**Background**

Illustrators, schools and small print studios draw multicolour line work on pen plotters, and today someone must stand by to swap the pen at each colour. We want a desktop pen plotter that changes its own pens. We expect to sell 25 a year.

**Goals**

- Draw over a full A4 sheet laid either way round (297 mm in both directions), lying on the user's table.
- Hold twelve pens and change them unattended. The pens are ordinary fineliners: barrel 8 mm, length 150 mm, nib 14 mm long and 2 mm thick, 20 g at most.
- Draw at 80 mm/s or faster.
- Colours register within 0.3 mm; a drawn A4 frame is square within 1 mm.
- Press the nib with 1 N at most. The pen lift works through 15 mm against 2 N.

**Constraints**

- Footprint 650 x 650 mm and height 400 mm at most, cables included. Mass 3.5 kg at most.
- It runs from a 12 V desk supply with a 5.5 x 2.1 mm plug and draws 30 W at most. Drawings come as G-code over USB.
- A latching stop button cuts all drives. The pen must not fall, and nothing may move on release until the user restarts.
- Indoor use, 15 to 30 °C.
- Parts and bought goods cost 300 euros a machine at most, tooling included in the first year.
- We are a small machine builder with a general workshop: machining, sheet work, additive and cutting machines that take work up to 250 x 210 mm. The usual subcontractors mould, cast, press, wind springs and make circuit boards, and dealers stock motion parts.

The designer's answer:

## What an A4 sheet and twelve pens demand

The sheet may lie either way, so both axes need 297 mm of clear travel. The nib needs well under 1 N, so the forces are small. The hard parts are sag, squareness and a grip that survives a power cut.

## One arm over the sheet, or a bridge

| Choice | Taken | Alternative | Why the alternative loses |
|---|---|---|---|
| Layout | one arm on a level rail | bridge on two rails | a third rail, block and fourth motor add 0.9 kg: 2.65 + 0.9 = 3.55 kg, over the limit |
| Rail length | 500 mm | 400 or 600 mm | 400 leaves 283 mm of X travel; 600 makes the footprint about 666 mm |
| Drive | toothed belt, 40 mm a turn | screw, 8 mm lead | at 80 mm/s the screw turns at 600 rpm, where a stepper on 12 V has lost torque; the belt's pulley turns at 120 |
| Pen lift | lever under a floating slider | screw | a screw forces the nib down wherever the paper is high |
| Pen holding | bare pens in a gripper | an adapter on every pen | twelve more pieces, and the user must fit them |

Both axes use MGN15 rails with one long block each. X travels 383 mm and Y 321 mm. With a pen, the last 12 mm of X serve only the rack.

## Keeping the arm up and square

With the head fully out, the arm puts about 3 N m on the X rail. With the rack and the long foot added, the machine's weight acts about 130 mm ahead of that rail (3.4 N m / 26 N). An 80 mm foot reaches only 40 mm, and with the arm at that end the machine would be on the verge of tipping. So the home foot is 220 mm long and reaches 180 mm forward. At the other end the rack itself stands on the table.

Sag at full reach:

- The arm's rail bends about 0.5 mm under a 0.6 kg head and its own weight.
- The X rail twists: 1.5 N m x 190 mm / 2.3e8 N mm² = 0.0012 rad, or 0.5 mm at the nib.

Brackets and plate add to this 1 mm, so the slider must float. A fork at the arm's tip can take a support wheel later. None is fitted, and a wheel on its axle would touch the fork's root, which needs relief first.

Each rail bracket takes the 3 N m through two screws into a steel nut bar. At 700 N each, 1400 N x 15 mm / 6 = 3.5 N m keeps the joint shut while newly tightened.

Eight dowels in the central plate set the arm square. Their play allows 0.04/36 + 0.04/81 rad = 0.09 degrees, or 0.5 mm over 297 mm.

## Two motors behind the rail

Both belt motors, NEMA 17 steppers, sit on the carriage 86 mm behind the X rail, where they balance 0.47 N m of the arm. The X belt is fixed to both feet and loops round the carriage's pulley. The Y belt runs to an idler at the arm's tip.

At 1.1 A a motor gives 0.26 N m, or 41 N at a pitch radius of 6.37 mm. Accelerating 2 kg at 1 m/s² takes 2 N, and the seals take a few more. A sixteenth step is 0.0125 mm.

## Letting the nib rest on the paper

The slider hangs on two 6 mm rods with ball bushings. A 17 mm lever on the third stepper lifts it through 19 mm. When the pen is down the lever moves clear, and the nib can follow paper 3 mm below its normal level.

Slider, gripper and pen weigh an estimated 1.15 N. A soft spring (0.03 N/mm, compressed 21 mm) bears 0.6 N, which leaves about 0.5 N on the nib, or 0.7 N with a 20 g pen. Lifting 2 N and the slider's net 1.1 N takes 0.053 N m of the motor's 0.26.

## A grip that needs no current

A servo that holds the pen shut would drop it at a power cut. So a spring shuts the jaw, and the servo only opens it. The spring gives 5.2 N at 12 mm from the pivot, hence 4 N on a pen 15.4 mm away. Opening takes about 0.045 N m of the servo's 0.18. A V groove locates every barrel alike, which registration depends on.

## A rack the carriage drives into

Twelve places at 21.7 mm lie along the arm's travel. The head lowers a pen into its seat, opens, steps 3.5 mm sideways and backs out. The pitch is tight: the open jaw passes the next pen by about 1 mm. The rack's bars are 285 mm long, so they are printed from corner to corner of the bed.

## Heat, cables and the stop

Three drivers lose about 2 W each. A 30 mm fan draws air through slots below their heat sinks. At its free flow of 1.4 l/s, 6 W warms the air by 4 K.

One cable loop rolls on the table behind the rail. The second stands over the arm in a conduit with a steel strip. Its 515 mm must span 446 mm at full reach, and it arches to 360 mm when the head is close.

The stop button opens the 12 V line and holds the controller in reset. After release the drivers stay off until the user homes the machine. The servo gets its 5 V back at once and may twitch, so its regulator must stay off too; that isn't in the model yet.

## What each piece is made of

A mould at 3,000 euros costs 120 euros a machine in the first year, so none of our own pieces is moulded.

| Pieces | Material | Process and what it asks |
|---|---|---|
| Feet, brackets, slider, jaws, belt anchors, outer plate, stop housing, mast | PLA | filament printing; thread inserts, bores reamed where pins or bushings sit |
| Central plate, head carrier, lift lever, board cover | PETG, for warmth | filament printing |
| Rack bars and uprights | PLA | filament printing, flat on their backs |
| Idler spacers, stop collar | aluminium 6061-T6 | turning |
| Lift rods | hardened shaft steel | cut off and chamfered with an abrasive wheel |
| Nut bars | mild steel S235 | sawn, tapped, zinc plated |
| Springs | spring steel | coiled |
| Jaw pad, rack liner | foam | laser-cut |
| Controller board | FR4 | two layers |

Rails, motors, belts, pulleys, bushings, servo, switches, fan and driver modules are bought.

## Building and servicing

1. Join feet, brackets and X rail, with the controller board in the long foot.
2. Screw the central plate with its motors to the block.
3. Build arm, head and gripper on the bench, then set the arm between its dowels.
4. Thread the belts and tension them at their anchors.
5. Add outer plate, stop housing, board cover and rack.

Two screws free the board cover, and two free the gripper.

## Check against the brief

| Target | Verdict |
|---|---|
| A4 either way | met: about 370 x 320 mm |
| Twelve pens, changed unattended | twelve places: met; reliable changing to be tested |
| 80 mm/s | met by calculation: 41 N against under 10 N |
| Register 0.3 mm | to be tested |
| Square within 1 mm | 0.5 mm from pin play; hole positions to be tested |
| Nib 1 N at most | 0.7 N estimated; to be tested |
| Lift 15 mm against 2 N | met: 19 mm, 0.053 of 0.26 N m |
| Stop, pen held, no restart | drives cut and pen gripped (4 N on a 0.2 N pen): met; the raised slider rests on the unpowered motor's detent (1.1 N x 15 mm = 0.017 N m), to be tested, and if it slips the lever needs a spring; restart lock open until it holds the servo too, then to be tested |
| 650 x 650 x 400 mm | met: 541 x 566 x 360 mm |
| 3.5 kg | 2.65 kg estimated; to be weighed |
| 12 V, 30 W | 2.5 A estimated, exactly at the limit; to be measured, and if over, the drivers' current must drop |
| G-code over USB | met: GRBL on the board's Nano takes it |
| 15 to 30 °C | PLA beside the drivers to be tested; if it softens, the long foot becomes PETG |
| 300 euros | not costed, so the parts list must be priced before release; printing, a single arm and stock motion parts serve it |

Weak spots still open: the steppers have no encoders, so a lost step stays uncorrected until the next homing, which should come at each pen change. The bushings have no wipers, which keeps drag low but lets dust in; a cleaning interval is to be set. The rail brackets' clamp has only a sixth to spare (3.5 against 3 N m) and relaxes as the PLA creeps, so the brackets must become aluminium, or the loss be worked out and shown to leave 3 N m. Parked nibs stand uncapped and may dry; how long they last is to be tested, and if that is too short the rack needs caps.

design.py (build123d, millimetres) builds the pieces and their assembly, and ends with product, the parts list, where each made piece names the folder of its shop programs. Its other words: bodies: what moves as one, the first standing still; joins: how the copies of a body hold; joints: a tree, each at 0 in the pose drawn; after: joints that move first; stops: copies that meet at the end of a range; couples: gears, screws, belts and cables; followers: pushed along until they touch; springs: their two ends; cables: drawn only; order: each copy with the way it comes from, and how far; show: about six seconds of the product at work; bends: pressed aside as the other moves; in_place: wound, tied or threaded where it sits; yearly: how many are made in a year; spec: the ratings, loads, sizes and flows of such a product; drives: what moves each axis; tools: tool points with their payload. Part 1 of 3:

FILE: design.py
"""Cantilever pen plotter with automatic pen change: three steppers, a gripper servo and a rack for twelve pens.

 The X axis runs along y, the arm (Y axis) along x, and the pens stand along z.
Each made piece has its origin at the datum of its link, and heights are taken from the table."""
import math

from build123d import *


CARRIAGE_Y, HEAD_X = -30, -131
PEN_HOP, PEN_CARRY = 3, 8  # pen tip over the paper, and the further rise on the way to the rack

# Fasteners and their holes in printed pieces
M3_CLEAR, M5_CLEAR, TAPPING_PILOT = 3.4, 5.5, 1.9
M3_SINK_D, M3_SINK = 6.2, 3.6
M5_NUT_AF, M5_NUT_H = 8, 4.7
INSERT_L, AXLE_INSERT_L, INSERT_WALL = 4, 7, 0.5
WASHER_T, SHIM_D, SHIM_T, SCREW_FLANGE = 1, 7, 0.5, 6.9
DOWEL_D, DOWEL_L, DOWEL_IN, DOWEL_HOLE, DOWEL_SEAT, DOWEL_SLIP, DOWEL_PLAY = 3, 8, 5, 6.5, 2.98, 3.06, 0.02  # ISO 2338 pins in reamed holes
LEAD_IN = 0.4

# MGN15 rail and MGN15H block
RAIL_L, RAIL_W, RAIL_H, RAIL_PITCH, RAIL_END = 500, 15, 10, 40, 10
RAIL_HOLE, RAIL_SINK_D, RAIL_SINK = 3.5, 6, 4.5
RACE_Z, RACE_R, RACE_PLAY = 7, 1.2, 0.03
BLOCK_W, BLOCK_H, BLOCK_LIFT, BLOCK_HOLES, BLOCK_THREAD = 32, 16, 4, 25, 4
BLOCK_STEEL, BLOCK_CAP, BLOCK_SEAL = 43.4, 5.7, 2
SEAL_SCREW_X, SEAL_SCREW_Z, SEAL_SCREW_D, SEAL_SCREW_L, SEAL_SINK, GREASE_PORT = 9, 13, 1.6, 9, 1.2, 2.5
BLOCK_L = BLOCK_STEEL + 2 * (BLOCK_CAP + BLOCK_SEAL)

# NEMA 17 stepper
MOTOR_W, MOTOR_L, MOTOR_CAP, MOTOR_HOLES, MOTOR_THREAD = 42.3, 40, 7, 31, 4
PILOT_D, PILOT_H, PILOT_SEAT = 22, 2, 22.5
SHAFT_D, SHAFT_L, SHAFT_FLAT, FLAT_L = 5, 24, 2, 20
ROTOR_D, AIR_GAP, POLES, POLE_W, COIL_IN, COIL_OUT, COIL_HEAD = 25.6, 0.2, 8, 5, 28, 36, 3
BEARING_D, BEARING_W, BEARING_SEAT = 16, 5, 2  # 625 bearings
TIE_SINK, PLUG_W, PLUG_T, PLUG_OUT = 3, 13, 4, 3

# GT2 belts, 20-tooth pulleys and idlers
BELT_PITCH, BELT_W, BELT_BACK, BELT_TOOTH, TOOTH_ROOT, TOOTH_TIP = 2, 6, 0.63, 0.75, 1.1, 0.6
PULLEY_TEETH, PULLEY_R, PULLEY_D, PULLEY_HUB, PULLEY_FACE, PULLEY_RIM = 20, 6.11, 16, 7.5, 7, 1.5
IDLER_R, IDLER_D, IDLER_W, IDLER_RIM, IDLER_CORE_D = 6, 18, 8.5, 1, 8
IDLER_STACK = IDLER_W + 2 * SHIM_T
FEED = PULLEY_TEETH * BELT_PITCH  # mm a turn

# Feet
SPAN = RAIL_L + 1
FOOT_T, FOOT_H, FOOT_L, FOOT_R = 10, 60, 80, 1
LONG_FOOT_L, TOE_H, TAPER_FROM = 220, 20, 70
FOOT_Y = SPAN / 2
TAPER = (FOOT_H - TOE_H) / (LONG_FOOT_L - TAPER_FROM)
OUTER_W, OUTER_H, OUTER_T, OUTER_R, OUTER_GAP, OUTER_BOSS = 72, 56, 4, 3, 5, 11
UNO_CORNER, UNO_HOLE = (33, 58.5), 2.5
UNO_HOLES = [(14, 2.5), (15.3, 50.7), (66.1, 7.6), (66.1, 35.5)]  # Arduino Uno

# Rail brackets
X_RAIL_Z = 50
BASE_W, BASE_T, BASE_Z0, BASE_Z1 = 45, 8, 20, 55
SHELF_W, SHELF_L, SHELF_T, RIB_T, RIB_Z = 28, 60, 8, 5, 22
BOLT_X, BOLT_LOW, BOLT_HIGH = 18.5, 27, 49
CENTRE_BOLT_Z, CENTRE_SINK_D, CENTRE_SINK = 30, 10.5, 3
BRACKET_RAIL_Y = [RAIL_L / 2 - RAIL_END - k * RAIL_PITCH for k in range(2)]  # under the rail's own holes
NUT_BAR_L, NUT_BAR_W, NUT_BAR_T, NUT_BAR_Z, NUT_BAR_PLAY = 51, 15, 3, 43.6, 0.3
NUT_BAR_Y = sum(BRACKET_RAIL_Y) / 2 - FOOT_Y
SHOULDER_L, SHOULDER_H = 44, 8  # ends the travel toward the rack
COLLAR_D, COLLAR_H, COLLAR_SPIGOT, COLLAR_CHAMFER = 10, 3, 5.8, 0.3  # end stop on the arm's rail

# X belt and its anchors
X_BELT_Z, X_IDLER_X = 55, 35
X_BELT_X = X_IDLER_X - IDLER_R - BELT_BACK / 2
X_IDLER_Y = PULLEY_R + BELT_BACK + IDLER_R
BELT_SLOT_W, BELT_SLOT_R, BELT_BEND = 3.2, 3, 4
ANCHOR_TEETH, ANCHOR_PLAY, KEEPER_PLAY = 11, 0.3, 0.2
X_ANCHOR_T, X_ANCHOR_FLANGE, X_ANCHOR_Z, X_ANCHOR_BELT = 4.6, 2.8, 41.5, 2.4
X_ANCHOR_SCREW_X, X_ANCHOR_SCREW_Z, TENSION = 5, 45.5, 2
X_KEEPER_W, X_KEEPER_Z = ANCHOR_TEETH * BELT_PITCH + 2 * TENSION, X_BELT_Z + BELT_W / 2 + LEAD_IN + KEEPER_PLAY  # shuts the anchor's slot

# Central plate
PLATE_Z = X_RAIL_Z + BLOCK_H
PLATE_T, PLATE_X0, PLATE_X1, PLATE_W, PLATE_R = 10, 21, 111, 115, 3
TONGUE_X, TONGUE_W = -30, 60
MOTOR_X, MOTOR_Y = 86, 30
KEY_WAY_L, KEY_WAY_W, KEY_WAY_H = 30, 4, 2.8  # lets a hex key reach the Y pulley's set screws
SPACER_D, SPACER_CHAMFER, AXLE_HOLE = 8, 0.2, 5.2
SPACER_L = PLATE_Z - X_BELT_Z - IDLER_STACK / 2
# Eight pins hold the arm square to the X rail within 0.1 degree: four flank the block and four the arm's rail.
BLOCK_PINS = [(s * (BLOCK_W / 2 + DOWEL_PLAY + DOWEL_D / 2), y) for s in (-1, 1) for y in (-18, 18)]
RAIL_PINS = [(x, s * (RAIL_W / 2 + DOWEL_PLAY + DOWEL_D / 2)) for s in (-1, 1) for x in (-24, 57)]
NOSE_X0, NOSE_X1, NOSE_L, NOSE_H = 30.4, 35.4, 12, 11  # the home stop, beside the X switch

# Arm and its end bracket
Y_RAIL_Z = PLATE_Z + PLATE_T
Y_RAIL_TIP = -430
ARM_HOLES = [Y_RAIL_TIP + RAIL_END + k * RAIL_PITCH for k in range(13)]
END_RAIL_X, PLATE_RAIL_X = ARM_HOLES[:2], ARM_HOLES[-3:]  # under the rail's own holes
Y_BELT_Z, Y_IDLER_X = Y_RAIL_Z + WASHER_T + IDLER_STACK / 2, -419
END_L, END_T, END_R, LEG_W, LUG_Y = 54, 10, 2.5, 18, -37.5
FORK_Z0, FORK_Z1, FORK_W, FORK_CHEEK, FORK_HOLE, FORK_HOLE_Z = 8, 30, 16, 3, 4, 15  # for a support wheel, which isn't fitted

# Head carrier
HEAD_Z = Y_RAIL_Z + BLOCK_H
HEAD_W, HEAD_R, DECK_T, DECK_Y, DECK_SINK = 70, 2.5, 7.5, -32.5, 3.2
WALL_T, WALL_Z0, WALL_Z1 = 5, 37, 146
WALL_Y0 = BLOCK_W / 2 + 0.2
WALL_Y1 = WALL_Y0 + WALL_T
Z_MOTOR_X, Z_MOTOR_Z = 18, 121
WALL_SINK = 0.8
LUG_W, LUG_Z0, LUG_Z1, LUG_Y1 = 21, 85, 102, 38.4
ROD_D, ROD_L, ROD_Y, ROD_Z, ROD_CHAMFER, ROD_SEAT = 6, 62, 31, 38, 0.5, 6.05
ROD_X = (HEAD_W - LUG_W) / 2
ROD_SCREW_Z = (LUG_Z0 + LUG_Z1) / 2
Y_ANCHOR_TEETH, Y_ANCHOR_X, Y_ANCHOR_W, Y_ANCHOR_SCREW_X, Y_ANCHOR_SCREW_Y = 9, 13, 12, 4.5, -28.8
Y_KEEPER_Y, Y_KEEPER_Z = -25.1, Y_BELT_Z + BELT_W / 2 + LEAD_IN + KEEPER_PLAY  # shuts the anchors' slots

# Slider
SLIDER_Y0, SLIDER_T, SLIDER_Z0, SLIDER_Z1 = 39.2, 5, 33.5, 149
SLIDER_Y1 = SLIDER_Y0 + SLIDER_T
HOUSING_Y, HOUSING_Z0, HOUSING_Z1 = 22.2, 43.5, 64
BUSH_D, BUSH_L, BUSH_SEAT = 12, 19, 11.95  # LM6
BUSH_SCREW_Z, BUSH_SCREW_L = 48, 6  # set screws that keep the bushings when the plastic creeps
BUSH_SCREW_Y = ROD_Y + BUSH_D / 2 + BUSH_SCREW_L
LIFT, DROP = 13, 6  # the nib can follow the paper 3 below its level, twice what the arm sags
LEDGE_W, LEDGE_T, LEDGE_Y, STOP_W, STOP_H, KEY_HOLE, SHAFT_SLOT = 14, 6, 33, 10, 14, 4, 8
FINGER_X0, FINGER_X1, FINGER_T = 6, 20, 5
SPRING_D, SPRING_WIRE, SPRING_COILS, SPRING_FREE, SPRING_L, SPRING_SEAT, SPRING_PLAY = 5, 0.3, 26, 42, 24, 14, 0.6
SPRING_AT = ((STOP_W - HEAD_W) / 2, WALL_Y1 + SPRING_D / 2 + SPRING_PLAY, LUG_Z1 - SPRING_SEAT)

# Lift lever
LEVER_L, LEVER_T, LEVER_HUB, LEVER_NOSE, LEVER_Y, LEVER_ANGLE = 17, 8, 17, 9, 24.5, 15
LEVER_BOSS_D, LEVER_BOSS = 10, LEVER_Y - (WALL_Y0 + SHAFT_L - FLAT_L) + LEAD_IN  # stops on the end of the shaft's flat
PIN_D, PIN_L, PIN_SEAT = 4, 14, 3.97
LEDGE_Z = Z_MOTOR_Z - LEVER_L * math.sin(math.radians(LEVER_ANGLE)) + PIN_D / 2

# Pens and gripper
PEN_D, PEN_L, NIB_L, NIB_D, PEN_Y = 8, 150, 14, 2, 69
JAW_X0, JAW_X1, JAW_Y, JAW_Z0, JAW_Z1, JAW_R = 1, 12, 76, 40.5, 110, 2.5
GRIPPER_SCREW_X, GRIPPER_SCREW_Z, GRIPPER_FLANGE_T, GRIPPER_FLANGE_Z, POST_H = -7, (48.5, 105.5), 3, 44.5, 8.5
GRIPPER_PINS = [((JAW_X0 + JAW_X1) / 2, z) for z in (62, 100)]
SERVO_L, SERVO_W, SERVO_H, SERVO_DOME, SERVO_AXIS = 22.8, 12.2, 22.5, 4, 6  # MG90S micro servo
SERVO_TAB_L, SERVO_TAB_T, SERVO_TAB_Z, SERVO_HOLES, SPLINE_D = 32.2, 2.5, 4, 28, 4.8
HORN_D, HORN_TIP, HORN_L, HORN_T, HORN_H = 7, 4, 13, 1.5, 4.5
SERVO_X, SERVO_Y, SERVO_Z = -21.8, 53.6, 79
SERVO_SCREW_X = [SERVO_X - SERVO_AXIS + SERVO_L / 2 + s * SERVO_HOLES / 2 for s in (-1, 1)]
POST_Z = SERVO_Z + SERVO_TAB_Z
# A spring shuts the jaw with 4 N on the pen. The servo only opens it, with 0.045 N m, and stands clear while the pen draws.
PIVOT_X, PIVOT_Z, PIVOT_L, PIVOT_WALL, PIVOT_PLAY = -11, 53, 16, 4, 0.3
CLAW_Z, CLAW_T, CLAW_HUB, CLAW_W, CLAW_PLATE, CLAW_H, CLAW_L = 58, 6, 9, 4, 2.6, 20, 10
TAIL_L, TAIL_ANGLE, TAIL_NOSE, TAIL_Y, TAIL_W, HEEL_L = 19.5, 13.5, 6, 5.2, 3.6, 8
JAW_RANGE, JAW_OPEN, HORN_LASH = (-7, 23), 22, 2  # it shuts on barrels down to 7 across
JAW_SPRING_D, JAW_SPRING_WIRE, JAW_SPRING_COILS, JAW_SPRING_FREE, JAW_SPRING_ARM, JAW_SPRING_SEAT = 5.5, 0.5, 10, 24, 12, 2
JAW_SPRING_AT = (PIVOT_X - JAW_SPRING_ARM, SLIDER_Y1 + GRIPPER_FLANGE_T - JAW_SPRING_SEAT, CLAW_Z + CLAW_T / 2)
JAW_SPRING_L = SERVO_Y + TAIL_Y - JAW_SPRING_AT[1]
PAD_T, PAD_R, PAD_SQUEEZE = 3, 1, 0.9  # sponge rubber
CLAW_FACE = -PEN_D / 2 + PAD_SQUEEZE - PAD_T

# Pen rack
RACK_X0, RACK_L, RACK_T, RACK_H, RACK_DEPTH, RACK_RISE = -327, 285, 5, 17, 22, 114
RACK_Y = FOOT_Y + FOOT_T
PLACES, PLACE_PITCH, PLACE_1, PLACE_Y = 12, 21.7, 17.5, 16.5
PARKED = (8, 9, 10, 11)
NIB_SLOT, PEN_SEAT, PEN_SLOT, LIP_R = 4.4, 8.6, 8.8, 3
SEAT_DEPTH, LINER_W, LINER_T, LINER_R, THROAT = 1.6, 14, 2, 2.5, 7.4
UPRIGHT_W, GUSSET_X0, GUSSET_X1, RACK_SCREW_Z = 15, -67, -26, 7
FOOT_SCREWS = [(-33, 9), (-33, 51), (-10, 16)]
SPINE_T, SPINE_Z, TAB_W = 12, 108, 10  # the near upright's thick back, and its tab for the third screw
KEY_L, KEY_W, KEY_H, KEY_Z, KEY_DRAFT = 11, 4, 2, 13.5, 0.3  # wedge keys, which the screws draw home without play
RACK_SCREW_X = (UPRIGHT_W / 2, RACK_L - UPRIGHT_W / 2)
BED_ANGLE = 38  # a bar fits the printer's bed only from corner to corner

# Lever microswitches, 20 x 10 x 6.4
SWITCH_L, SWITCH_H, SWITCH_T, SWITCH_HOLES, SWITCH_HOLE_Y, SWITCH_LEVER = 20, 10, 6.4, 9.5, 2.9, 5
SWITCH_PAD, LEAF_ROOT, LEAF_W, LEAF_T, LEAF_SEAT = 3.6, 9, 4, 0.3, 4
SWITCH_PRESSED = 10.6  # the striker's height over the switch's base at the hard stop; it trips at 10.9 to 12.5 and bottoms at 10.3
HOME_Y = -205.6  # the carriage with its nose against the long foot
X_SWITCH = (47, SWITCH_PRESSED - FOOT_Y - HOME_Y, PLATE_Z - SWITCH_PAD)
Y_SWITCH = (TONGUE_X + SWITCH_PRESSED, 21.5, Y_RAIL_Z)
Z_SWITCH = (21, WALL_Y1 + SWITCH_PAD, SLIDER_Z1 + LIFT + SWITCH_PRESSED)

# Controller board, in a pocket of the long foot's inner face and under a cover; u runs toward the toe, v upward
BOARD_X, BOARD_Z, BOARD_L, BOARD_W, BOARD_T, BOARD_BOSS, BOARD_BOSS_D = -26.5, 3.5, 130, 53, 1.6, 3, 7.5
BOARD_HOLES, COVER_HOLES, BOARD_HOLE, BOARD_REST = [(4, 4), (77.5, 4)], [(4, 48), (98, 23.3)], 3.2, (126, 9.6)
POCKET, POCKET_PLAY, COVER_D, COVER_WALL, COVER_SKIRT = 6, 1, 18, 1.8, 5
VENTS, VENT_U, VENT_PITCH, VENT_W, VENT_Y0, VENT_Y1 = 11, 12, 6, 2.5, 4, 11
USB_W, USB_H, USB_R = 13, 9.5, 1.5  # passes the largest grip of a USB 2.0 Mini-B plug, 10.6 x 8.5
LOOM_GATE_W, LOOM_GATE_H, LOOM_GATE_R = 11, 14, 4.5
SOCKETS = {"x motor": (22, 23.2), "y motor": (43.5, 23.2), "z motor": (65, 23.2), "x switch": (15, 33.6), "y switch": (24, 33.6), "z switch": (33, 33.6),
           "servo": (43.5, 33.6), "supply": (22.5, 42.2), "fan": (31.5, 40.6)}

# A4988 modules with their heat sinks, and the 30 mm fan that draws air through the fins
DRIVER_L, DRIVER_W, DRIVER_ROWS, DRIVER_V, DRIVER_SHIFT, HEADER_W, CHIP_W, CHIP_T = 20.3, 15.2, 12.7, 15.2, 3, 2.5, 5, 0.9
DRIVERS = [(SOCKETS[f"{axis} motor"][0] - DRIVER_SHIFT, DRIVER_V - DRIVER_ROWS / 2) for axis in "xyz"]
HEAT_SINK_W, HEAT_SINK_H, HEAT_SINK_BASE, FINS, FIN_T = 9, 5, 1.2, 5, 0.8
FAN_W, FAN_T, FAN_R, FAN_HOLES, FAN_BORE, FAN_HUB, FAN_BLADES = 30, 7, 2.5, 24, 28, 15, 7
FAN_U, FAN_V, GRILLE_D, GRILLE_BAR, FAN_LEAD_V, FAN_LEAD_BEND = 22.5, 32.5, 27, 2, 5.5, 5.5
FAN_SCREWS = [(s * FAN_HOLES / 2, -s * FAN_HOLES / 2) for s in (-1, 1)]

# Stop button and supply jack, in a housing outside the short foot, where nothing moves
BOX_X, BOX_ROOM, BOX_WALL, BOX_ROOF, BOX_Z0, BOX_CHEEK_Z = -7.5, 24, 2.5, 3, 33, 26
BOX_Y, BOX_TOP = OUTER_GAP + OUTER_T + BOX_ROOM / 2, X_KEEPER_Z + BOX_ROOF
BUTTON_D, BUTTON_THREAD, BUTTON_L, BUTTON_KEY, BEZEL_D, BEZEL_H, KNOB_D, KNOB_H, RING_T, BLADE_L = 16, 10, 18, 1.6, 20, 8, 29, 20, 4, 4  # 16 mm panel hole
JACK_Y, JACK_Z, JACK_D, JACK_L = 23, 35, 8, 13

# Cable clips and ways
CLIP_W, CLIP_T, CLIP_REACH, LOOM_D, CONDUIT_D, LEAD_D = 9, 1, 9, 7.2, 10, 3.4
FOOT_CLIP, LEAD_CLIP, HEAD_CLIP_X, HEAD_CLIP_Z = (6, 4.6), (-10, 26.5), -11, (141, 124)
HANGER, HANGER_W, HANGER_H = (52, 2), 8, 21
CABLE_SLOT_L, CABLE_SLOT_W, CABLE_SLOT_Y = 20, 9, -14.5  # passes a 13 x 6 plug beside the other leads
MAST_X0, MAST_X1, MAST_Y, MAST_T, MAST_FOOT, MAST_CLIP_Z = 16, 33, -21, 6, 4, (104, 122)
MAST_SCREW = ((MAST_X0 + MAST_X1 - MAST_T) / 2, CABLE_SLOT_Y)
SERVO_PLUG, SERVO_PLUG_L, SERVO_PLUG_W, SERVO_PLUG_T = (-27, -12), 20, 9, 4.4

X_RANGE = (HOME_Y - CARRIAGE_Y, FOOT_Y - SHOULDER_L - BLOCK_L / 2 - CARRIAGE_Y)
Y_RANGE = (round(ARM_HOLES[0] + COLLAR_D / 2 + BLOCK_L / 2 - HEAD_X, 1), TONGUE_X - HEAD_W / 2 - HEAD_X)

UP, DOWN, FRONT, BACK, LEFT, RIGHT = (0, 0, 1), (0, 0, -1), (0, -1, 0), (0, 1, 0), (-1, 0, 0), (1, 0, 0)
SIDES = (-1, 1)
STANDING, HANGING = (Align.CENTER, Align.CENTER, Align.MIN), (Align.CENTER, Align.CENTER, Align.MAX)


def plan(z):
    """Sketch plane in x and y; it extrudes upward."""
    return Plane.XY.offset(z)


def elevation(y):
    """Sketch plane in x and z; it extrudes toward -y."""
    return Plane.XZ.offset(-y)


def profile(x):
    """Sketch plane in y and z; it extrudes toward +x."""
    return Plane.YZ.offset(x)


def place(point, way=UP, along=None):
    """A place at the point with its z along way."""
    return Plane(point, x_dir=along or (BACK if way[0] else RIGHT), z_dir=way).location


def places(points, way=UP):
    return [place(point, way) for point in points]


def square(pitch, u=0, v=0):
    """The corners of a square hole pattern."""
    return [(u + a * pitch / 2, v + b * pitch / 2) for a in SIDES for b in SIDES]


def rectangle(u0, u1, v0, v1, r=0, mode=Mode.ADD):
    """A rectangle by its edges, in the open sketch."""
    with Locations(((u0 + u1) / 2, (v0 + v1) / 2)):
        RectangleRounded(abs(u1 - u0), abs(v1 - v0), r, mode=mode) if r else Rectangle(abs(u1 - u0), abs(v1 - v0), mode=mode)


def bore(d, depth, lead=0):
    """A hole into the face at each open location, with a lead-in chamfer."""
    Cylinder(d / 2, depth, align=HANGING, mode=Mode.SUBTRACT)
    if lead:
        Cone(d / 2, d / 2 + lead, lead, align=HANGING, mode=Mode.SUBTRACT)


def sunk_hole(depth, sink=M3_SINK):
    """Clearance hole and counterbore for an M3 socket screw."""
    bore(M3_CLEAR, depth)
    bore(M3_SINK_D, sink)


def insert_hole(depth=0, d=3, length=INSERT_L):
    """Seat of a heat-set insert, with room for the screw down to depth."""
    bore(d + 2 * INSERT_WALL, length + 1)
    if depth:
        bore(M3_CLEAR if d == 3 else M5_CLEAR, depth)


def dowel_hole(d=DOWEL_SEAT, depth=DOWEL_HOLE):
    """Reamed seat of a dowel pin."""
    bore(d, depth, LEAD_IN)


def hexagon(across_flats, mode=Mode.ADD):
    RegularPolygon(across_flats / 2, 6, major_radius=False, mode=mode)


def belt_tooth(play=0, mode=Mode.ADD):
    """A GT2 tooth, or its gap, standing on y = 0 at each open location."""
    Polygon((-TOOTH_ROOT / 2 - play, -0.1), (TOOTH_ROOT / 2 + play, -0.1), (TOOTH_TIP / 2 + play, BELT_TOOTH + play), (-TOOTH_TIP / 2 - play, BELT_TOOTH + play), align=None, mode=mode)


# Where the bought units sit on their links
X_MOTOR_AT = place((MOTOR_X, MOTOR_Y, Y_RAIL_Z), DOWN, LEFT)
Y_MOTOR_AT = place((MOTOR_X, -MOTOR_Y, PLATE_Z), UP, LEFT)
Z_MOTOR_AT = place((Z_MOTOR_X, WALL_Y0, Z_MOTOR_Z), BACK, LEFT)
LEVER_AT = place((Z_MOTOR_X, LEVER_Y, Z_MOTOR_Z), BACK, LEFT) * Rot(0, 0, -LEVER_ANGLE)
X_SWITCH_AT, Y_SWITCH_AT, Z_SWITCH_AT = place(X_SWITCH, DOWN), place(Y_SWITCH, UP, BACK), place(Z_SWITCH, BACK)
SWITCH_HOLES_AT = [Pos(s * SWITCH_HOLES / 2, SWITCH_HOLE_Y) for s in SIDES]
X_IDLERS = [(X_IDLER_X, MOTOR_Y + s * X_IDLER_Y) for s in SIDES]
BOARD_AT = place((BOARD_X, BOARD_BOSS - POCKET, BOARD_Z), BACK, LEFT)
FAN_AT = place((BOARD_X - FAN_U, COVER_D, BOARD_Z + FAN_V), BACK, LEFT)
BUTTON_AT, JACK_AT = Pos(BOX_X, BOX_Y, BOX_TOP), place((BOX_X + BOX_ROOM / 2 + BOX_WALL, JACK_Y, JACK_Z), RIGHT)
LEAD_CLIP_AT = place((LEAD_CLIP[0], OUTER_GAP + OUTER_T, LEAD_CLIP[1]), BACK)
FOOT_CLIP_AT = place((FOOT_CLIP[0], 0, FOOT_CLIP[1]), BACK, UP)
PLATE_CLIP_AT = place((*HANGER, PLATE_Z - HANGER_H), DOWN, LEFT)
HEAD_CLIPS_AT = [place((HEAD_CLIP_X, WALL_Y0, z), FRONT, LEFT) for z in HEAD_CLIP_Z]
MAST_CLIPS_AT = [place((MAST_X1, CABLE_SLOT_Y + CLIP_REACH, z), RIGHT, FRONT) for z in MAST_CLIP_Z]


# ---------------------------------------------------------------- frame

def foot_holes(out):
    """What both feet have: the bracket's bolts, the belt's slot and the anchor's inserts. out: the outer face's side along y."""
    outer, way = out * FOOT_T, (0, out, 0)
    with Locations(places([(s * BOLT_X, outer, BOLT_HIGH) for s in SIDES], way)):
        sunk_hole(FOOT_T)
    with Locations(place((0, outer, CENTRE_BOLT_Z), way)):
        insert_hole(FOOT_T, 5, AXLE_INSERT_L)
    with Locations(places([(s * BOLT_X, outer, BOLT_LOW) for s in SIDES], way)):
        bore(M3_CLEAR, FOOT_T)
    with Locations(places([(s * X_ANCHOR_SCREW_X, outer, X_ANCHOR_SCREW_Z) for s in SIDES], way)):
        insert_hole(FOOT_T - 2)
    side, shoulder = X_BELT_X - (BELT_TOOTH + BELT_SLOT_W) / 2, outer - out * BELT_SLOT_R
    with BuildSketch(plan(X_BELT_Z - BELT_W / 2 - 0.5), mode=Mode.PRIVATE) as slot:  # the belt turns round its rounded edge
        rectangle(side, side + BELT_SLOT_W, 0, outer)
        rectangle(side - BELT_SLOT_R, side, shoulder, outer)
        with Locations((side - BELT_SLOT_R, shoulder)):
            Circle(BELT_SLOT_R, mode=Mode.SUBTRACT)
    extrude(slot.sketch, FOOT_H, mode=Mode.SUBTRACT)


def board_outline(grow=0):
    """The board's corners in u and v, moved out by grow. Its top edge follows the foot's taper."""
    knee, end, top = BOARD_X - FOOT_L / 2 + TAPER_FROM, BOARD_L + grow, BOARD_W + grow
    return [(-grow, -grow), (end, -grow), (end, top - (end - knee) * TAPER), (knee, top), (-grow, top)]


def on_foot(points):
    """Points of the board in the foot's x and z."""
    return [(BOARD_X - u, BOARD_Z + v) for u, v in points]


def make_long_foot():
    heel, toe = FOOT_L / 2, FOOT_L / 2 - LONG_FOOT_L
    with BuildPart() as part:
        with BuildSketch(elevation(0)) as outline:
            Polygon((heel, 0), (heel, FOOT_H), (heel - TAPER_FROM, FOOT_H), (toe, TOE_H), (toe, 0), align=None)
            fillet(outline.vertices(), FOOT_R)
        extrude(amount=FOOT_T)
        foot_holes(-1)
        with BuildSketch(elevation(0)):
            Polygon(*on_foot(board_outline(POCKET_PLAY))[::-1], align=None)
        extrude(amount=POCKET, mode=Mode.SUBTRACT)
        with Locations([BOARD_AT * Pos(u, v) for u, v in [*BOARD_HOLES, *COVER_HOLES, BOARD_REST]]):
            Cylinder(BOARD_BOSS_D / 2, BOARD_BOSS, align=HANGING)
        with Locations([BOARD_AT * Pos(u, v) for u, v in BOARD_HOLES + COVER_HOLES] + [FOOT_CLIP_AT]):
            insert_hole()
    return part.part


def cover_body(inset):
    """The cover's outside, or with its wall as the inset the room within. Its lower front leans at 45 degrees."""
    grow = POCKET_PLAY + COVER_WALL
    floor, skirt = BOARD_Z - grow, COVER_SKIRT - inset * math.sqrt(2)
    with BuildPart() as part:
        with BuildSketch(elevation(COVER_D - inset)):
            Polygon(*on_foot(board_outline(grow - inset))[::-1], align=None)
        extrude(amount=COVER_D - inset)
        with BuildSketch(profile(0)):
            Polygon((skirt, floor), (COVER_D, floor), (COVER_D, floor + COVER_D - skirt), align=None)
        extrude(amount=-LONG_FOOT_L, mode=Mode.SUBTRACT)
    return part.part


def make_board_cover():
    """Air enters under the drivers and leaves through the fan's grille. The loom leaves at the heel, and the USB lead at the toe."""
    outside, room = cover_body(0), cover_body(COVER_WALL)
    gates = [(BOARD_X + POCKET_PLAY, FOOT_CLIP[1] + CLIP_REACH, LOOM_GATE_W, LOOM_GATE_H, LOOM_GATE_R),
             (BOARD_X - BOARD_L - POCKET_PLAY - COVER_WALL, BOARD_Z + BOARD_REST[1], USB_W, USB_H, USB_R)]
    with BuildPart() as part:
        add(outside)
        add(room, mode=Mode.SUBTRACT)
        with BuildSketch(elevation(COVER_D)):
            with Locations(on_foot(COVER_HOLES)):
                Circle(BOARD_BOSS_D / 2)
        extrude(amount=COVER_D + POCKET - BOARD_BOSS - BOARD_T)
        with Locations(places([(x, COVER_D, z) for x, z in on_foot(COVER_HOLES)], BACK)):
            bore(M3_CLEAR, COVER_D + POCKET)
        with BuildSketch():
            with Locations([(BOARD_X - VENT_U - k * VENT_PITCH, (VENT_Y0 + VENT_Y1) / 2) for k in range(VENTS)]):
                Rectangle(VENT_W, VENT_Y1 - VENT_Y0)
        extrude(amount=COVER_D, mode=Mode.SUBTRACT)
        with BuildSketch(Plane(FAN_AT)):
            Circle(GRILLE_D / 2)
            Circle(FAN_HUB / 2, mode=Mode.SUBTRACT)
            with PolarLocations(0, 2, 45, 180):
                Rectangle(FAN_W, GRILLE_BAR, mode=Mode.SUBTRACT)
            with Locations((FAN_W / 2, FAN_LEAD_V)):  # for the fan's lead, whose plug passes the grille
                SlotCenterToCenter(2 * FAN_LEAD_BEND, VENT_W)
            with Locations(FAN_SCREWS):
                Circle(M3_CLEAR / 2)
        extrude(amount=-COVER_WALL, mode=Mode.SUBTRACT)
        for x, z, wide, high, corner in gates:
            with BuildSketch(profile(x)):
                rectangle(-high, high, z - wide / 2, z + wide / 2, corner)
            extrude(amount=COVER_WALL, mode=Mode.SUBTRACT)
    return part.part


def make_short_foot():
    with BuildPart() as part:
        with BuildSketch(elevation(FOOT_T)):
            rectangle(-FOOT_L / 2, FOOT_L / 2, 0, FOOT_H, FOOT_R)
        extrude(amount=FOOT_T)
        foot_holes(1)
        for (x, z), depth in zip(FOOT_SCREWS, (FOOT_T, FOOT_T - 2, FOOT_T - 2)):
            with Locations(place((x, FOOT_T, z), BACK)):
                insert_hole(depth)
    return part.part


def make_outer_plate():
    """Stands off the long foot and covers the belt anchor; it is drilled for an Arduino Uno."""
    bolts = [(s * BOLT_X, BOLT_LOW) for s in SIDES]
    with BuildPart() as part:
        with BuildSketch(elevation(-OUTER_GAP)):
            rectangle(-OUTER_W / 2, OUTER_W / 2, FOOT_H - OUTER_H, FOOT_H, OUTER_R)
            with Locations([(UNO_CORNER[0] - u, UNO_CORNER[1] - v) for u, v in UNO_HOLES]):
                Circle(UNO_HOLE / 2, mode=Mode.SUBTRACT)
        extrude(amount=OUTER_T)
        with BuildSketch(elevation(0)):
            with Locations(bolts):
                Circle(OUTER_BOSS / 2)
        extrude(amount=OUTER_GAP)
        with BuildSketch(elevation(-KEEPER_PLAY)):
            rectangle(-X_KEEPER_W / 2, X_KEEPER_W / 2, X_KEEPER_Z, FOOT_H)
        extrude(amount=OUTER_GAP - KEEPER_PLAY)
        with Locations(places([(x, -OUTER_GAP - OUTER_T, z) for x, z in bolts], FRONT)):
            sunk_hole(OUTER_GAP + OUTER_T)
    return part.part


def make_stop_housing():
    """Stands off the short foot as the outer plate does off the long one. It is open below, and its roof shuts the belt anchor."""
    bolts = [(s * BOLT_X, BOLT_LOW) for s in SIDES]
    back, half = OUTER_GAP + OUTER_T, BOX_ROOM / 2 + BOX_WALL
    front, ear = BOX_Y + half, BOLT_X + OUTER_BOSS / 2
    with BuildPart() as part:
        with BuildSketch(plan(BOX_Z0)) as outline:
            rectangle(BOX_X - half, BOX_X + half, OUTER_GAP, front)
            fillet(outline.vertices().group_by(Axis.Y)[-1], BOX_WALL)
        extrude(amount=BOX_TOP - BOX_Z0)
        with BuildSketch(plan(BOX_Z0)):
            with Locations((BOX_X, BOX_Y)):
                Rectangle(BOX_ROOM, BOX_ROOM)
        extrude(amount=X_KEEPER_Z - BOX_Z0, mode=Mode.SUBTRACT)
        with BuildSketch(profile(BOX_X + BOX_ROOM / 2)):  # the jack's cheek
            Polygon((back, BOX_CHEEK_Z), (front - BOX_WALL - BOX_Z0 + BOX_CHEEK_Z, BOX_CHEEK_Z), (front - BOX_WALL, BOX_Z0), (back, BOX_Z0), align=None)
        extrude(amount=BOX_WALL)
        with BuildSketch(elevation(back)):
            rectangle(-ear, ear, BOLT_LOW - OUTER_BOSS / 2, BOX_Z0 + OUTER_T, OUTER_R)
        extrude(amount=OUTER_T)
        with BuildSketch(elevation(OUTER_GAP)):
            with Locations(bolts):
                Circle(OUTER_BOSS / 2 - 0.2)
            with Locations(LEAD_CLIP):
                Circle(BOARD_BOSS_D / 2)
        extrude(amount=OUTER_GAP)
        with BuildSketch(plan(X_KEEPER_Z)):
            rectangle(-X_KEEPER_W / 2, X_KEEPER_W / 2, KEEPER_PLAY, back)
        extrude(amount=BOX_ROOF)
        with Locations(places([(x, back, z) for x, z in bolts], BACK)):
            sunk_hole(back)
        with BuildSketch(plan(X_KEEPER_Z)):
            with Locations((BOX_X, BOX_Y)):
                Circle(BUTTON_D / 2 + 0.15)
                Rectangle(BUTTON_KEY + 0.3, BUTTON_D / 2 + BUTTON_KEY, align=(Align.CENTER, Align.MIN))
        extrude(amount=BOX_ROOF, mode=Mode.SUBTRACT)
        with Locations(JACK_AT):
            bore(JACK_D + 0.3, BOX_WALL)
        with Locations(LEAD_CLIP_AT):
            insert_hole()
    return part.part


def rail_bracket(shoulder):
    """The foot's face is y = 0, and the shelf points to -y."""
    under = X_RAIL_Z - SHELF_T
    with BuildPart() as part:
        with BuildSketch(elevation(0)):
            rectangle(-BASE_W / 2, BASE_W / 2, BASE_Z0, BASE_Z1, FOOT_R)
            rectangle(-RAIL_W / 2 - 0.15, RAIL_W / 2 + 0.15, X_RAIL_Z, FOOT_H, mode=Mode.SUBTRACT)
        extrude(amount=BASE_T)
        with BuildSketch(elevation(0)):
            rectangle(-SHELF_W / 2, SHELF_W / 2, under, X_RAIL_Z)
        extrude(amount=SHELF_L)
        with BuildSketch(profile(-SHELF_W / 2), profile(SHELF_W / 2 - RIB_T)):
            Polygon((-SHELF_L, under), (-BASE_T, RIB_Z), (-BASE_T, under), align=None)
        extrude(amount=RIB_T)
        if shoulder:
            with BuildSketch(elevation(0)):
                rectangle(-SHELF_W / 2, -RAIL_W / 2 - 0.15, X_RAIL_Z, X_RAIL_Z + SHOULDER_H)
            extrude(amount=SHOULDER_L)
        with Locations(places([(s * BOLT_X, 0, z) for s in SIDES for z in (BOLT_LOW, BOLT_HIGH)], BACK)):
            insert_hole(BASE_T - 1.4)
        with Locations(place((0, -BASE_T, CENTRE_BOLT_Z), FRONT)):
            bore(M5_CLEAR, BASE_T)
            bore(CENTRE_SINK_D, CENTRE_SINK)
        with BuildSketch(elevation(0)):  # the nut bar slides in from the foot's side, up to the slot's end
            rectangle(-(NUT_BAR_W + NUT_BAR_PLAY) / 2, (NUT_BAR_W + NUT_BAR_PLAY) / 2, NUT_BAR_Z - NUT_BAR_PLAY, NUT_BAR_Z + NUT_BAR_T)
        extrude(amount=(NUT_BAR_L + NUT_BAR_PLAY) / 2 - NUT_BAR_Y, mode=Mode.SUBTRACT)
        with Locations([(0, y - FOOT_Y, X_RAIL_Z) for y in BRACKET_RAIL_Y]):
            bore(M3_CLEAR, SHELF_T)
    return part.part


def make_nut_bar():
    """The rail's screws clamp the shelf between the rail and this bar. 700 N each keeps the joint shut under the arm's 3 N m, with 2 MPa on the plastic."""
    with BuildPart() as part:
        Box(NUT_BAR_W, NUT_BAR_L, NUT_BAR_T, align=STANDING)
        with GridLocations(0, RAIL_PITCH, 1, 2):
            Hole(3 / 2)
    return part.part


def make_home_bracket():
    return rail_bracket(shoulder=False)


def make_rack_end_bracket():
    return rail_bracket(shoulder=True)


def make_stop_collar():
    """Sits in a counterbore of the rail, under the screw, and stops the block."""
    with BuildPart() as part:
        Cylinder(COLLAR_D / 2, COLLAR_H, align=STANDING)
        chamfer(part.edges().filter_by(GeomType.CIRCLE).sort_by(Axis.Z)[-1], COLLAR_CHAMFER)
        Cylinder(COLLAR_SPIGOT / 2, RAIL_SINK - 0.5, align=HANGING)
        chamfer(part.edges().filter_by(GeomType.CIRCLE).sort_by(Axis.Z)[0], COLLAR_CHAMFER)
        Hole(M3_CLEAR / 2)
    return part.part


def belt_comb(teeth, y):
    """In the open sketch: a slot along x that takes a belt edgewise, its back's middle at y and its teeth toward -y."""
    rectangle(-teeth * BELT_PITCH / 2, teeth * BELT_PITCH / 2, y - BELT_BACK / 2 - ANCHOR_PLAY / 2, y + BELT_BACK / 2 + ANCHOR_PLAY / 2)
    with Locations([Pos((k - (teeth - 1) / 2) * BELT_PITCH, y - BELT_BACK / 2) * Rot(0, 0, 180) for k in range(teeth)]):
        belt_tooth(ANCHOR_PLAY / 2)


def comb_mouth(teeth, y, z):
    """The lead-in along a comb whose top is at z."""
    near, far = y - (BELT_BACK + ANCHOR_PLAY) / 2 - BELT_TOOTH, y + (BELT_BACK + ANCHOR_PLAY) / 2
    with BuildSketch(profile(0), mode=Mode.PRIVATE) as mouth:
        Polygon((near, z - LEAD_IN), (far, z - LEAD_IN), (far + LEAD_IN, z), (near - LEAD_IN, z), align=None)
    extrude(mouth.sketch, teeth * BELT_PITCH / 2, both=True, mode=Mode.SUBTRACT)


def make_x_belt_anchor():
    length, floor, top = ANCHOR_TEETH * BELT_PITCH, X_BELT_Z - BELT_W / 2, X_KEEPER_Z - KEEPER_PLAY
    step = X_ANCHOR_T - X_ANCHOR_FLANGE
    with BuildPart() as part:
        with BuildSketch(profile(-length / 2)):
            Polygon((0, X_ANCHOR_Z), (X_ANCHOR_FLANGE, X_ANCHOR_Z), (X_ANCHOR_FLANGE, floor - 1 - step), (X_ANCHOR_T, floor - 1), (X_ANCHOR_T, top), (0, top), align=None)
        extrude(amount=length)
        with BuildSketch(plan(floor)):
            belt_comb(ANCHOR_TEETH, X_ANCHOR_BELT)
        extrude(amount=top - floor, mode=Mode.SUBTRACT)
        comb_mouth(ANCHOR_TEETH, X_ANCHOR_BELT, top)
        with BuildSketch(elevation(X_ANCHOR_T)):
            with Locations([(s * X_ANCHOR_SCREW_X, X_ANCHOR_SCREW_Z) for s in SIDES]):
                SlotCenterToCenter(2 * TENSION, M3_CLEAR)
        extrude(amount=X_ANCHOR_T, mode=Mode.SUBTRACT)
    return part.part


def make_controller_board():
    """Carries an Arduino Nano, three A4988 drivers, the servo's regulator, the fuse and the sockets."""
    with BuildPart() as part:
        with BuildSketch():
            Polygon(*board_outline(), align=None)
            with Locations(BOARD_HOLES + COVER_HOLES):
                Circle(BOARD_HOLE / 2, mode=Mode.SUBTRACT)
        extrude(amount=BOARD_T)
    return part.part


# ---------------------------------------------------------------- pen rack

NOTCHES = [(PLACE_1 + k * PLACE_PITCH, -PLACE_Y) for k in range(PLACES)]


def rack_keys(points, play=0, mode=Mode.ADD):
    """A wedge key on y = 0 at each x and z, or with play at its ends and tip the socket for it."""
    high = KEY_H + play
    for x, z in points:
        with BuildSketch(profile(x), mode=Mode.PRIVATE) as wedge:
            Polygon((0, z - KEY_W / 2), (0, z + KEY_W / 2), (-high, z + KEY_W / 2 - high * KEY_DRAFT), (-high, z - KEY_W / 2 + high * KEY_DRAFT), align=None)
        extrude(wedge.sketch, (KEY_L + play) / 2, both=True, mode=mode)


def rack_bar_section():
    """An angle along x with its back on y = 0, and the holes for the uprights."""
    with BuildPart() as part:
        with BuildSketch(profile(0)):
            rectangle(-RACK_T, 0, 0, RACK_H)
            rectangle(-RACK_DEPTH, 0, RACK_H - RACK_T, RACK_H)
        extrude(amount=RACK_L)
        with Locations(places([(x, 0, RACK_SCREW_Z) for x in RACK_SCREW_X], BACK)):
            bore(3 + 2 * INSERT_WALL, RACK_T)
        rack_keys([(x, KEY_Z) for x in RACK_SCREW_X], LEAD_IN, Mode.SUBTRACT)
    return part.part


def across_bed(bar):
    """The bar as it is printed: turned about y into the bed's diagonal."""
    with BuildPart() as part:
        add(bar, rotation=(0, BED_ANGLE, 0))
    return part.part


def make_lower_bar():
    """The nibs pass its notches, and the pens' shoulders stand in its seats."""
    section = rack_bar_section()
    with BuildPart() as part:
        add(section)
        with BuildSketch(plan(RACK_H)):
            with Locations(NOTCHES):
                Circle(NIB_SLOT / 2)
                Rectangle(NIB_SLOT, RACK_DEPTH - PLACE_Y, align=(Align.CENTER, Align.MAX))
        extrude(amount=-RACK_T, mode=Mode.SUBTRACT)
        with Locations([(x, y, RACK_H) for x, y in NOTCHES]):
            bore(PEN_SEAT, SEAT_DEPTH, 2 * LEAD_IN)
    return across_bed(part.part)


def make_upper_bar():
    """The pens pass its notches freely; the liner lies flush in a rebate of its top."""
    section = rack_bar_section()
    with BuildPart() as part:
        add(section)
        with BuildSketch(plan(RACK_H)):
            rectangle(0, RACK_L, -RACK_DEPTH, LINER_W - RACK_DEPTH)
        extrude(amount=-LINER_T, mode=Mode.SUBTRACT)
        with BuildSketch(plan(RACK_H)):
            with Locations(NOTCHES):
                Circle(PEN_SLOT / 2)
                Rectangle(PEN_SLOT, RACK_DEPTH - PLACE_Y, align=(Align.CENTER, Align.MAX))
        extrude(amount=-RACK_T, mode=Mode.SUBTRACT)
        fillet(part.edges().filter_by(Axis.Z).group_by(Axis.Y)[0].sort_by(Axis.X)[1:-1], LIP_R)
    return across_bed(part.part)


def make_rack_liner():
    """Self-adhesive foam. Its lips keep a pen from leaning out, and let it pass with about 0.3 N."""
    with BuildPart() as part:
        with BuildSketch() as outline:
            rectangle(0, RACK_L, -RACK_DEPTH, LINER_W - RACK_DEPTH)
            with Locations(NOTCHES):
                Circle(PEN_SEAT / 2, mode=Mode.SUBTRACT)
                Rectangle(THROAT, RACK_DEPTH - PLACE_Y, align=(Align.CENTER, Align.MAX), mode=Mode.SUBTRACT)
            fillet(outline.vertices().group_by(Axis.Y)[0].sort_by(Axis.X)[1:-1], LINER_R)
        extrude(amount=LINER_T)
    return part.part


def upright_fixings(x):
    """Screw holes and clocking keys for both bars."""
    with Locations(places([(x, 0, z + RACK_SCREW_Z) for z in (0, RACK_RISE)], FRONT)):
        bore(M3_CLEAR, RACK_T)
    rack_keys([(x, z + KEY_Z) for z in (0, RACK_RISE)])


def make_far_upright():
    with BuildPart() as part:
        with BuildSketch(elevation(RACK_T)):
            rectangle(-UPRIGHT_W / 2, UPRIGHT_W / 2, 0, RACK_RISE + RACK_H, FOOT_R)
        extrude(amount=RACK_T)
        upright_fixings(0)
    return part.part


def make_near_upright():
    """Carries the rack on the short foot. Its thick back takes the twist of a push on the upper bar."""
    x, top, step = RACK_X0 + RACK_SCREW_X[1], RACK_RISE + RACK_H, SPINE_T - RACK_T
    tab_x, tab_z = FOOT_SCREWS[-1]
    with BuildPart() as part:
        with BuildSketch(elevation(SPINE_T)) as outline:
            rectangle(x - UPRIGHT_W / 2, x + UPRIGHT_W / 2, 0, top)
            rectangle(GUSSET_X0, GUSSET_X1, 0, RACK_H)
            rectangle(x, GUSSET_X1, 0, FOOT_H - 2)
            rectangle(x, tab_x + TAB_W / 2, tab_z - TAB_W / 2, tab_z + TAB_W / 2)
            fillet(outline.vertices(), FOOT_R)
        extrude(amount=SPINE_T)
        with BuildSketch(profile(0)):
            Polygon((RACK_T, 0), (SPINE_T, 0), (SPINE_T, step), align=None)
            Polygon((SPINE_T, SPINE_Z), (SPINE_T, top), (RACK_T, top), (RACK_T, SPINE_Z + step), align=None)
        extrude(amount=GUSSET_X0, mode=Mode.SUBTRACT)
        upright_fixings(x)
        with Locations(places([(u, SPINE_T, z) for u, z in [*FOOT_SCREWS, (x, RACK_SCREW_Z)]], BACK)):
            sunk_hole(SPINE_T, step)
    return part.part


# ---------------------------------------------------------------- X carriage and arm

def switch_pilots(at, depth):
    with Locations([at * hole for hole in SWITCH_HOLES_AT]):
        bore(TAPPING_PILOT, depth)

def make_central_plate():
    with BuildPart() as part:
        with BuildSketch(plan(PLATE_Z)) as outline:
            rectangle(PLATE_X0, PLATE_X1, -PLATE_W / 2, PLATE_W / 2)
            rectangle(TONGUE_X, PLATE_X0, -TONGUE_W / 2, TONGUE_W / 2)
            fillet(outline.vertices(), PLATE_R)
        extrude(amount=PLATE_T)
        with BuildSketch(plan(PLATE_Z)):  # pad under the X switch
            rectangle(X_SWITCH[0] - SWITCH_L / 2, X_SWITCH[0] + SWITCH_L / 2, X_SWITCH[1] - SWITCH_H, X_SWITCH[1])
        extrude(amount=-SWITCH_PAD)
        with BuildSketch(plan(PLATE_Z)):  # the home stop: it meets the same face as the switch, so only this print's own 0.2 lies between them
            rectangle(NOSE_X0, NOSE_X1, -FOOT_Y - HOME_Y, NOSE_L - FOOT_Y - HOME_Y)
        extrude(amount=-NOSE_H)
        with BuildSketch(plan(PLATE_Z)):  # hanger for the cable loop
            with Locations(HANGER):
                RectangleRounded(HANGER_W, CLIP_W + 1, FOOT_R)
        extrude(amount=-HANGER_H)
        with Locations(PLATE_CLIP_AT, Pos(*MAST_SCREW, Y_RAIL_Z)):
            insert_hole()
        with BuildSketch(plan(PLATE_Z)):
            with Locations((HANGER[0] - CLIP_REACH, CABLE_SLOT_Y)):
                SlotOverall(CABLE_SLOT_L, CABLE_SLOT_W)
        extrude(amount=PLATE_T, mode=Mode.SUBTRACT)
        chamfer(part.edges(Select.LAST).filter_by(lambda edge: edge.bounding_box().size.Z < 0.1), LEAD_IN)
        with Locations([(x, y, Y_RAIL_Z) for x, y in square(BLOCK_HOLES)]):
            sunk_hole(PLATE_T)
        for motor in (X_MOTOR_AT, Y_MOTOR_AT):
            with Locations(motor * Rot(180, 0, 0)):
                bore(PILOT_SEAT, PLATE_T, LEAD_IN)
            with Locations([motor * Pos(u, v, PLATE_T) for u, v in square(MOTOR_HOLES)]):
                sunk_hole(PLATE_T)
        with Locations([(x, y, Y_RAIL_Z) for x, y in X_IDLERS]):
            bore(AXLE_HOLE, PLATE_T, LEAD_IN)
        with Locations(places([(x, 0, PLATE_Z) for x in PLATE_RAIL_X], DOWN)):  # set from below, so that the screws draw them further in
            insert_hole(PLATE_T)
        with Locations(places([(x, y, PLATE_Z) for x, y in BLOCK_PINS], DOWN) + places([(x, y, Y_RAIL_Z) for x, y in RAIL_PINS])):
            dowel_hole()
        with BuildSketch(plan(Y_RAIL_Z)):
            rectangle(MOTOR_X - KEY_WAY_L, MOTOR_X, -MOTOR_Y - KEY_WAY_W / 2, -MOTOR_Y + KEY_WAY_W / 2)
        extrude(amount=-KEY_WAY_H, mode=Mode.SUBTRACT)
        switch_pilots(X_SWITCH_AT, 8)
        switch_pilots(Y_SWITCH_AT, 8)
    return part.part


def make_cable_mast():
    """Holds the conduit upright over the cable slot. The side of the arm's rail clocks it."""
    side, top = -RAIL_W / 2 - KEEPER_PLAY, MAST_CLIP_Z[-1] + CLIP_W / 2
    with BuildPart() as part:
        with BuildSketch(plan(Y_RAIL_Z)):
            rectangle(MAST_X0, MAST_X1, MAST_Y, side)
        extrude(amount=MAST_FOOT)
        with BuildSketch(profile(MAST_X1 - MAST_T)) as blade:
            rectangle(MAST_Y, side, Y_RAIL_Z, top)
            rectangle(MAST_Y, CABLE_SLOT_Y + CLIP_REACH + CLIP_W / 2, MAST_CLIP_Z[0] - CLIP_W, top)
            fillet(blade.vertices().group_by(Axis.X)[-1], FOOT_R)
        extrude(amount=MAST_T)
        with Locations((*MAST_SCREW, Y_RAIL_Z + MAST_FOOT)):
            bore(M3_CLEAR, MAST_FOOT)
        with Locations(MAST_CLIPS_AT):
            insert_hole(MAST_T)
    return part.part


def make_idler_spacer():
    with BuildPart() as part:
        Cylinder(SPACER_D / 2, SPACER_L, align=STANDING)
        chamfer(part.edges().filter_by(GeomType.CIRCLE), SPACER_CHAMFER)
        Hole(AXLE_HOLE / 2)
    return part.part


def make_end_bracket():
    """Its origin lies on the rail's centre line, beside the idler."""
    side, under = -RAIL_W / 2, Y_RAIL_Z - END_T
    with BuildPart() as part:
        with BuildSketch(plan(under)) as outline:
            rectangle(-LEG_W / 2, END_L - LEG_W / 2, side, -side)
            rectangle(-LEG_W / 2, LEG_W / 2, LUG_Y, side)
            fillet(outline.vertices().group_by(Axis.Y)[0], END_R)
            fillet(outline.vertices().group_by(Axis.X)[-1], FOOT_R)
        extrude(amount=END_T)
        with BuildSketch(plan(FORK_Z1)):
            rectangle(-LEG_W / 2, LEG_W / 2, side - LEG_W, side)
        extrude(amount=under - FORK_Z1)
        with BuildSketch(elevation(side)):  # the cheeks step in from the leg
            for s in SIDES:
                rectangle(s * FORK_W / 2, s * (FORK_W / 2 - FORK_CHEEK), FORK_Z0, FORK_Z1)
        extrude(amount=LEG_W)
        with Locations(place((LEG_W / 2, side - LEG_W / 2, FORK_HOLE_Z), RIGHT)):
            bore(FORK_HOLE, LEG_W)
        with Locations([(x - Y_IDLER_X, 0, Y_RAIL_Z) for x in END_RAIL_X]):
            insert_hole(END_T)
        with Locations((0, -MOTOR_Y, Y_RAIL_Z)):
            insert_hole(END_T, 5, AXLE_INSERT_L)
    return part.part


# ---------------------------------------------------------------- head

def make_head_carrier():
    half, deck = HEAD_W / 2, HEAD_Z + DECK_T
    ear = [Z_SWITCH[0] + s * (SWITCH_HOLES / 2 + SWITCH_HOLE_Y) for s in SIDES]
    with BuildPart() as part:
        with BuildSketch(elevation(WALL_Y1)) as wall:
            rectangle(-half, half, WALL_Z0, WALL_Z1)
            rectangle(0, Z_MOTOR_X + MOTOR_W / 2, deck, WALL_Z1)
            rectangle(*ear, WALL_Z1, Z_SWITCH[2])
            fillet(wall.vertices().filter_by(lambda v: abs(v.Y - deck) > 1), HEAD_R)
        extrude(amount=WALL_T)
        with BuildSketch(plan(HEAD_Z)):
            rectangle(-half, half, DECK_Y, WALL_Y0)
        extrude(amount=DECK_T)
        with BuildSketch(plan(Y_KEEPER_Z)):  # guides the belt anchors and keeps the belt in them
            reach = Y_ANCHOR_X + Y_ANCHOR_TEETH * BELT_PITCH / 2 + TENSION
            rectangle(-reach, reach, Y_KEEPER_Y, DECK_Y + Y_ANCHOR_W)
        extrude(amount=HEAD_Z - Y_KEEPER_Z)
        with BuildSketch(plan(LUG_Z0)):
            for s in SIDES:
                rectangle(s * half, s * (half - LUG_W), WALL_Y1, LUG_Y1)
        extrude(amount=LUG_Z1 - LUG_Z0)
        with BuildSketch(elevation(Z_SWITCH[1])):  # pad under the Z switch
            rectangle(*ear, Z_SWITCH[2] - SWITCH_H, Z_SWITCH[2], HEAD_R)
        extrude(amount=SWITCH_PAD)
        with Locations([(x, y, deck) for x, y in square(BLOCK_HOLES)]):
            sunk_hole(DECK_T, DECK_SINK)
        with BuildSketch(plan(HEAD_Z)):  # slots that tension the Y belt
            with Locations([(s * Y_ANCHOR_X, Y_ANCHOR_SCREW_Y) for s in SIDES]):
                SlotCenterToCenter(2 * (Y_ANCHOR_SCREW_X + TENSION), M3_CLEAR)
        extrude(amount=DECK_T, mode=Mode.SUBTRACT)
        with Locations(Z_MOTOR_AT * Rot(180, 0, 0)):
            bore(PILOT_SEAT, WALL_T, LEAD_IN)
        with Locations([Z_MOTOR_AT * Pos(u, v, WALL_T) for u, v in square(MOTOR_HOLES)]):
            sunk_hole(WALL_T, WALL_SINK)
        with Locations(places([(s * ROD_X, ROD_Y, LUG_Z0) for s in SIDES], DOWN)):
            bore(ROD_SEAT, ROD_Z + ROD_L - LUG_Z0, LEAD_IN)
        with Locations(places([(s * ROD_X, LUG_Y1, ROD_SCREW_Z) for s in SIDES], BACK)):
            insert_hole()
        switch_pilots(Z_SWITCH_AT, 7.2)
        with Locations((*SPRING_AT[:2], LUG_Z1)):  # guides the pen spring
            bore(SPRING_D + SPRING_PLAY, SPRING_SEAT)
        with Locations(HEAD_CLIPS_AT):
            insert_hole()
    return part.part


def make_y_belt_anchor():
    """The belt's end is laid in from above; the head's keeper then shuts the slot."""
    length, floor, top = Y_ANCHOR_TEETH * BELT_PITCH, Y_BELT_Z - BELT_W / 2, Y_KEEPER_Z - KEEPER_PLAY
    belt, under = -MOTOR_Y + PULLEY_R + BELT_BACK / 2, floor - 1.5
    with BuildPart() as part:
        with BuildSketch(plan(under)):
            rectangle(-length / 2, length / 2, DECK_Y, DECK_Y + Y_ANCHOR_W, FOOT_R)
        extrude(amount=HEAD_Z - under)
        with BuildSketch(plan(top)):
            rectangle(-length, length, Y_KEEPER_Y - KEEPER_PLAY, 0)
        extrude(amount=HEAD_Z - top, mode=Mode.SUBTRACT)
        with BuildSketch(plan(floor)):
            belt_comb(Y_ANCHOR_TEETH, belt)
        extrude(amount=top - floor, mode=Mode.SUBTRACT)
        comb_mouth(Y_ANCHOR_TEETH, belt, top)
        with Locations([(s * Y_ANCHOR_SCREW_X, Y_ANCHOR_SCREW_Y, HEAD_Z) for s in SIDES]):
            insert_hole(INSERT_L + 1.4)
    return part.part


def make_lift_rod():
    with BuildPart() as part:
        Cylinder(ROD_D / 2, ROD_L, align=STANDING)
        chamfer(part.edges().filter_by(GeomType.CIRCLE), ROD_CHAMFER)
    return part.part


def make_lift_lever():
    """Its bore takes the NEMA 17 shaft's flat; the pin stands on +x."""
    lean = math.asin((LEVER_HUB - LEVER_NOSE) / 2 / LEVER_L)
    flank = [(x + d / 2 * math.sin(lean), d / 2 * math.cos(lean)) for x, d in ((0, LEVER_HUB), (LEVER_L, LEVER_NOSE))]
    with BuildPart() as part:
        with BuildSketch():
            Circle(LEVER_HUB / 2)
            with Locations((LEVER_L, 0)):
                Circle(LEVER_NOSE / 2)
            Polygon(*[(x, -y) for x, y in flank], *flank[::-1], align=None)
        extrude(amount=LEVER_T)
        Cylinder(LEVER_BOSS_D / 2, LEVER_BOSS, align=HANGING)
        with BuildSketch(plan(-LEVER_BOSS)):
            Circle(SHAFT_D / 2 + 0.05)
            rectangle(-SHAFT_D, SHAFT_D, SHAFT_FLAT + 0.05, SHAFT_D, mode=Mode.SUBTRACT)
        extrude(amount=LEVER_BOSS + LEVER_T, mode=Mode.SUBTRACT)
        with Locations(place((0, 0, -LEVER_BOSS), DOWN)):
            bore(SHAFT_D + 0.1, LEAD_IN, LEAD_IN)
        with Locations((LEVER_L, 0, LEVER_T)):
            bore(PIN_SEAT, LEVER_T, LEAD_IN)
        with Locations(place((0, LEVER_HUB / 2 + 1, LEVER_T / 2), BACK)):
            insert_hole(LEVER_HUB / 2 + 1, length=INSERT_L + 1)
    return part.part
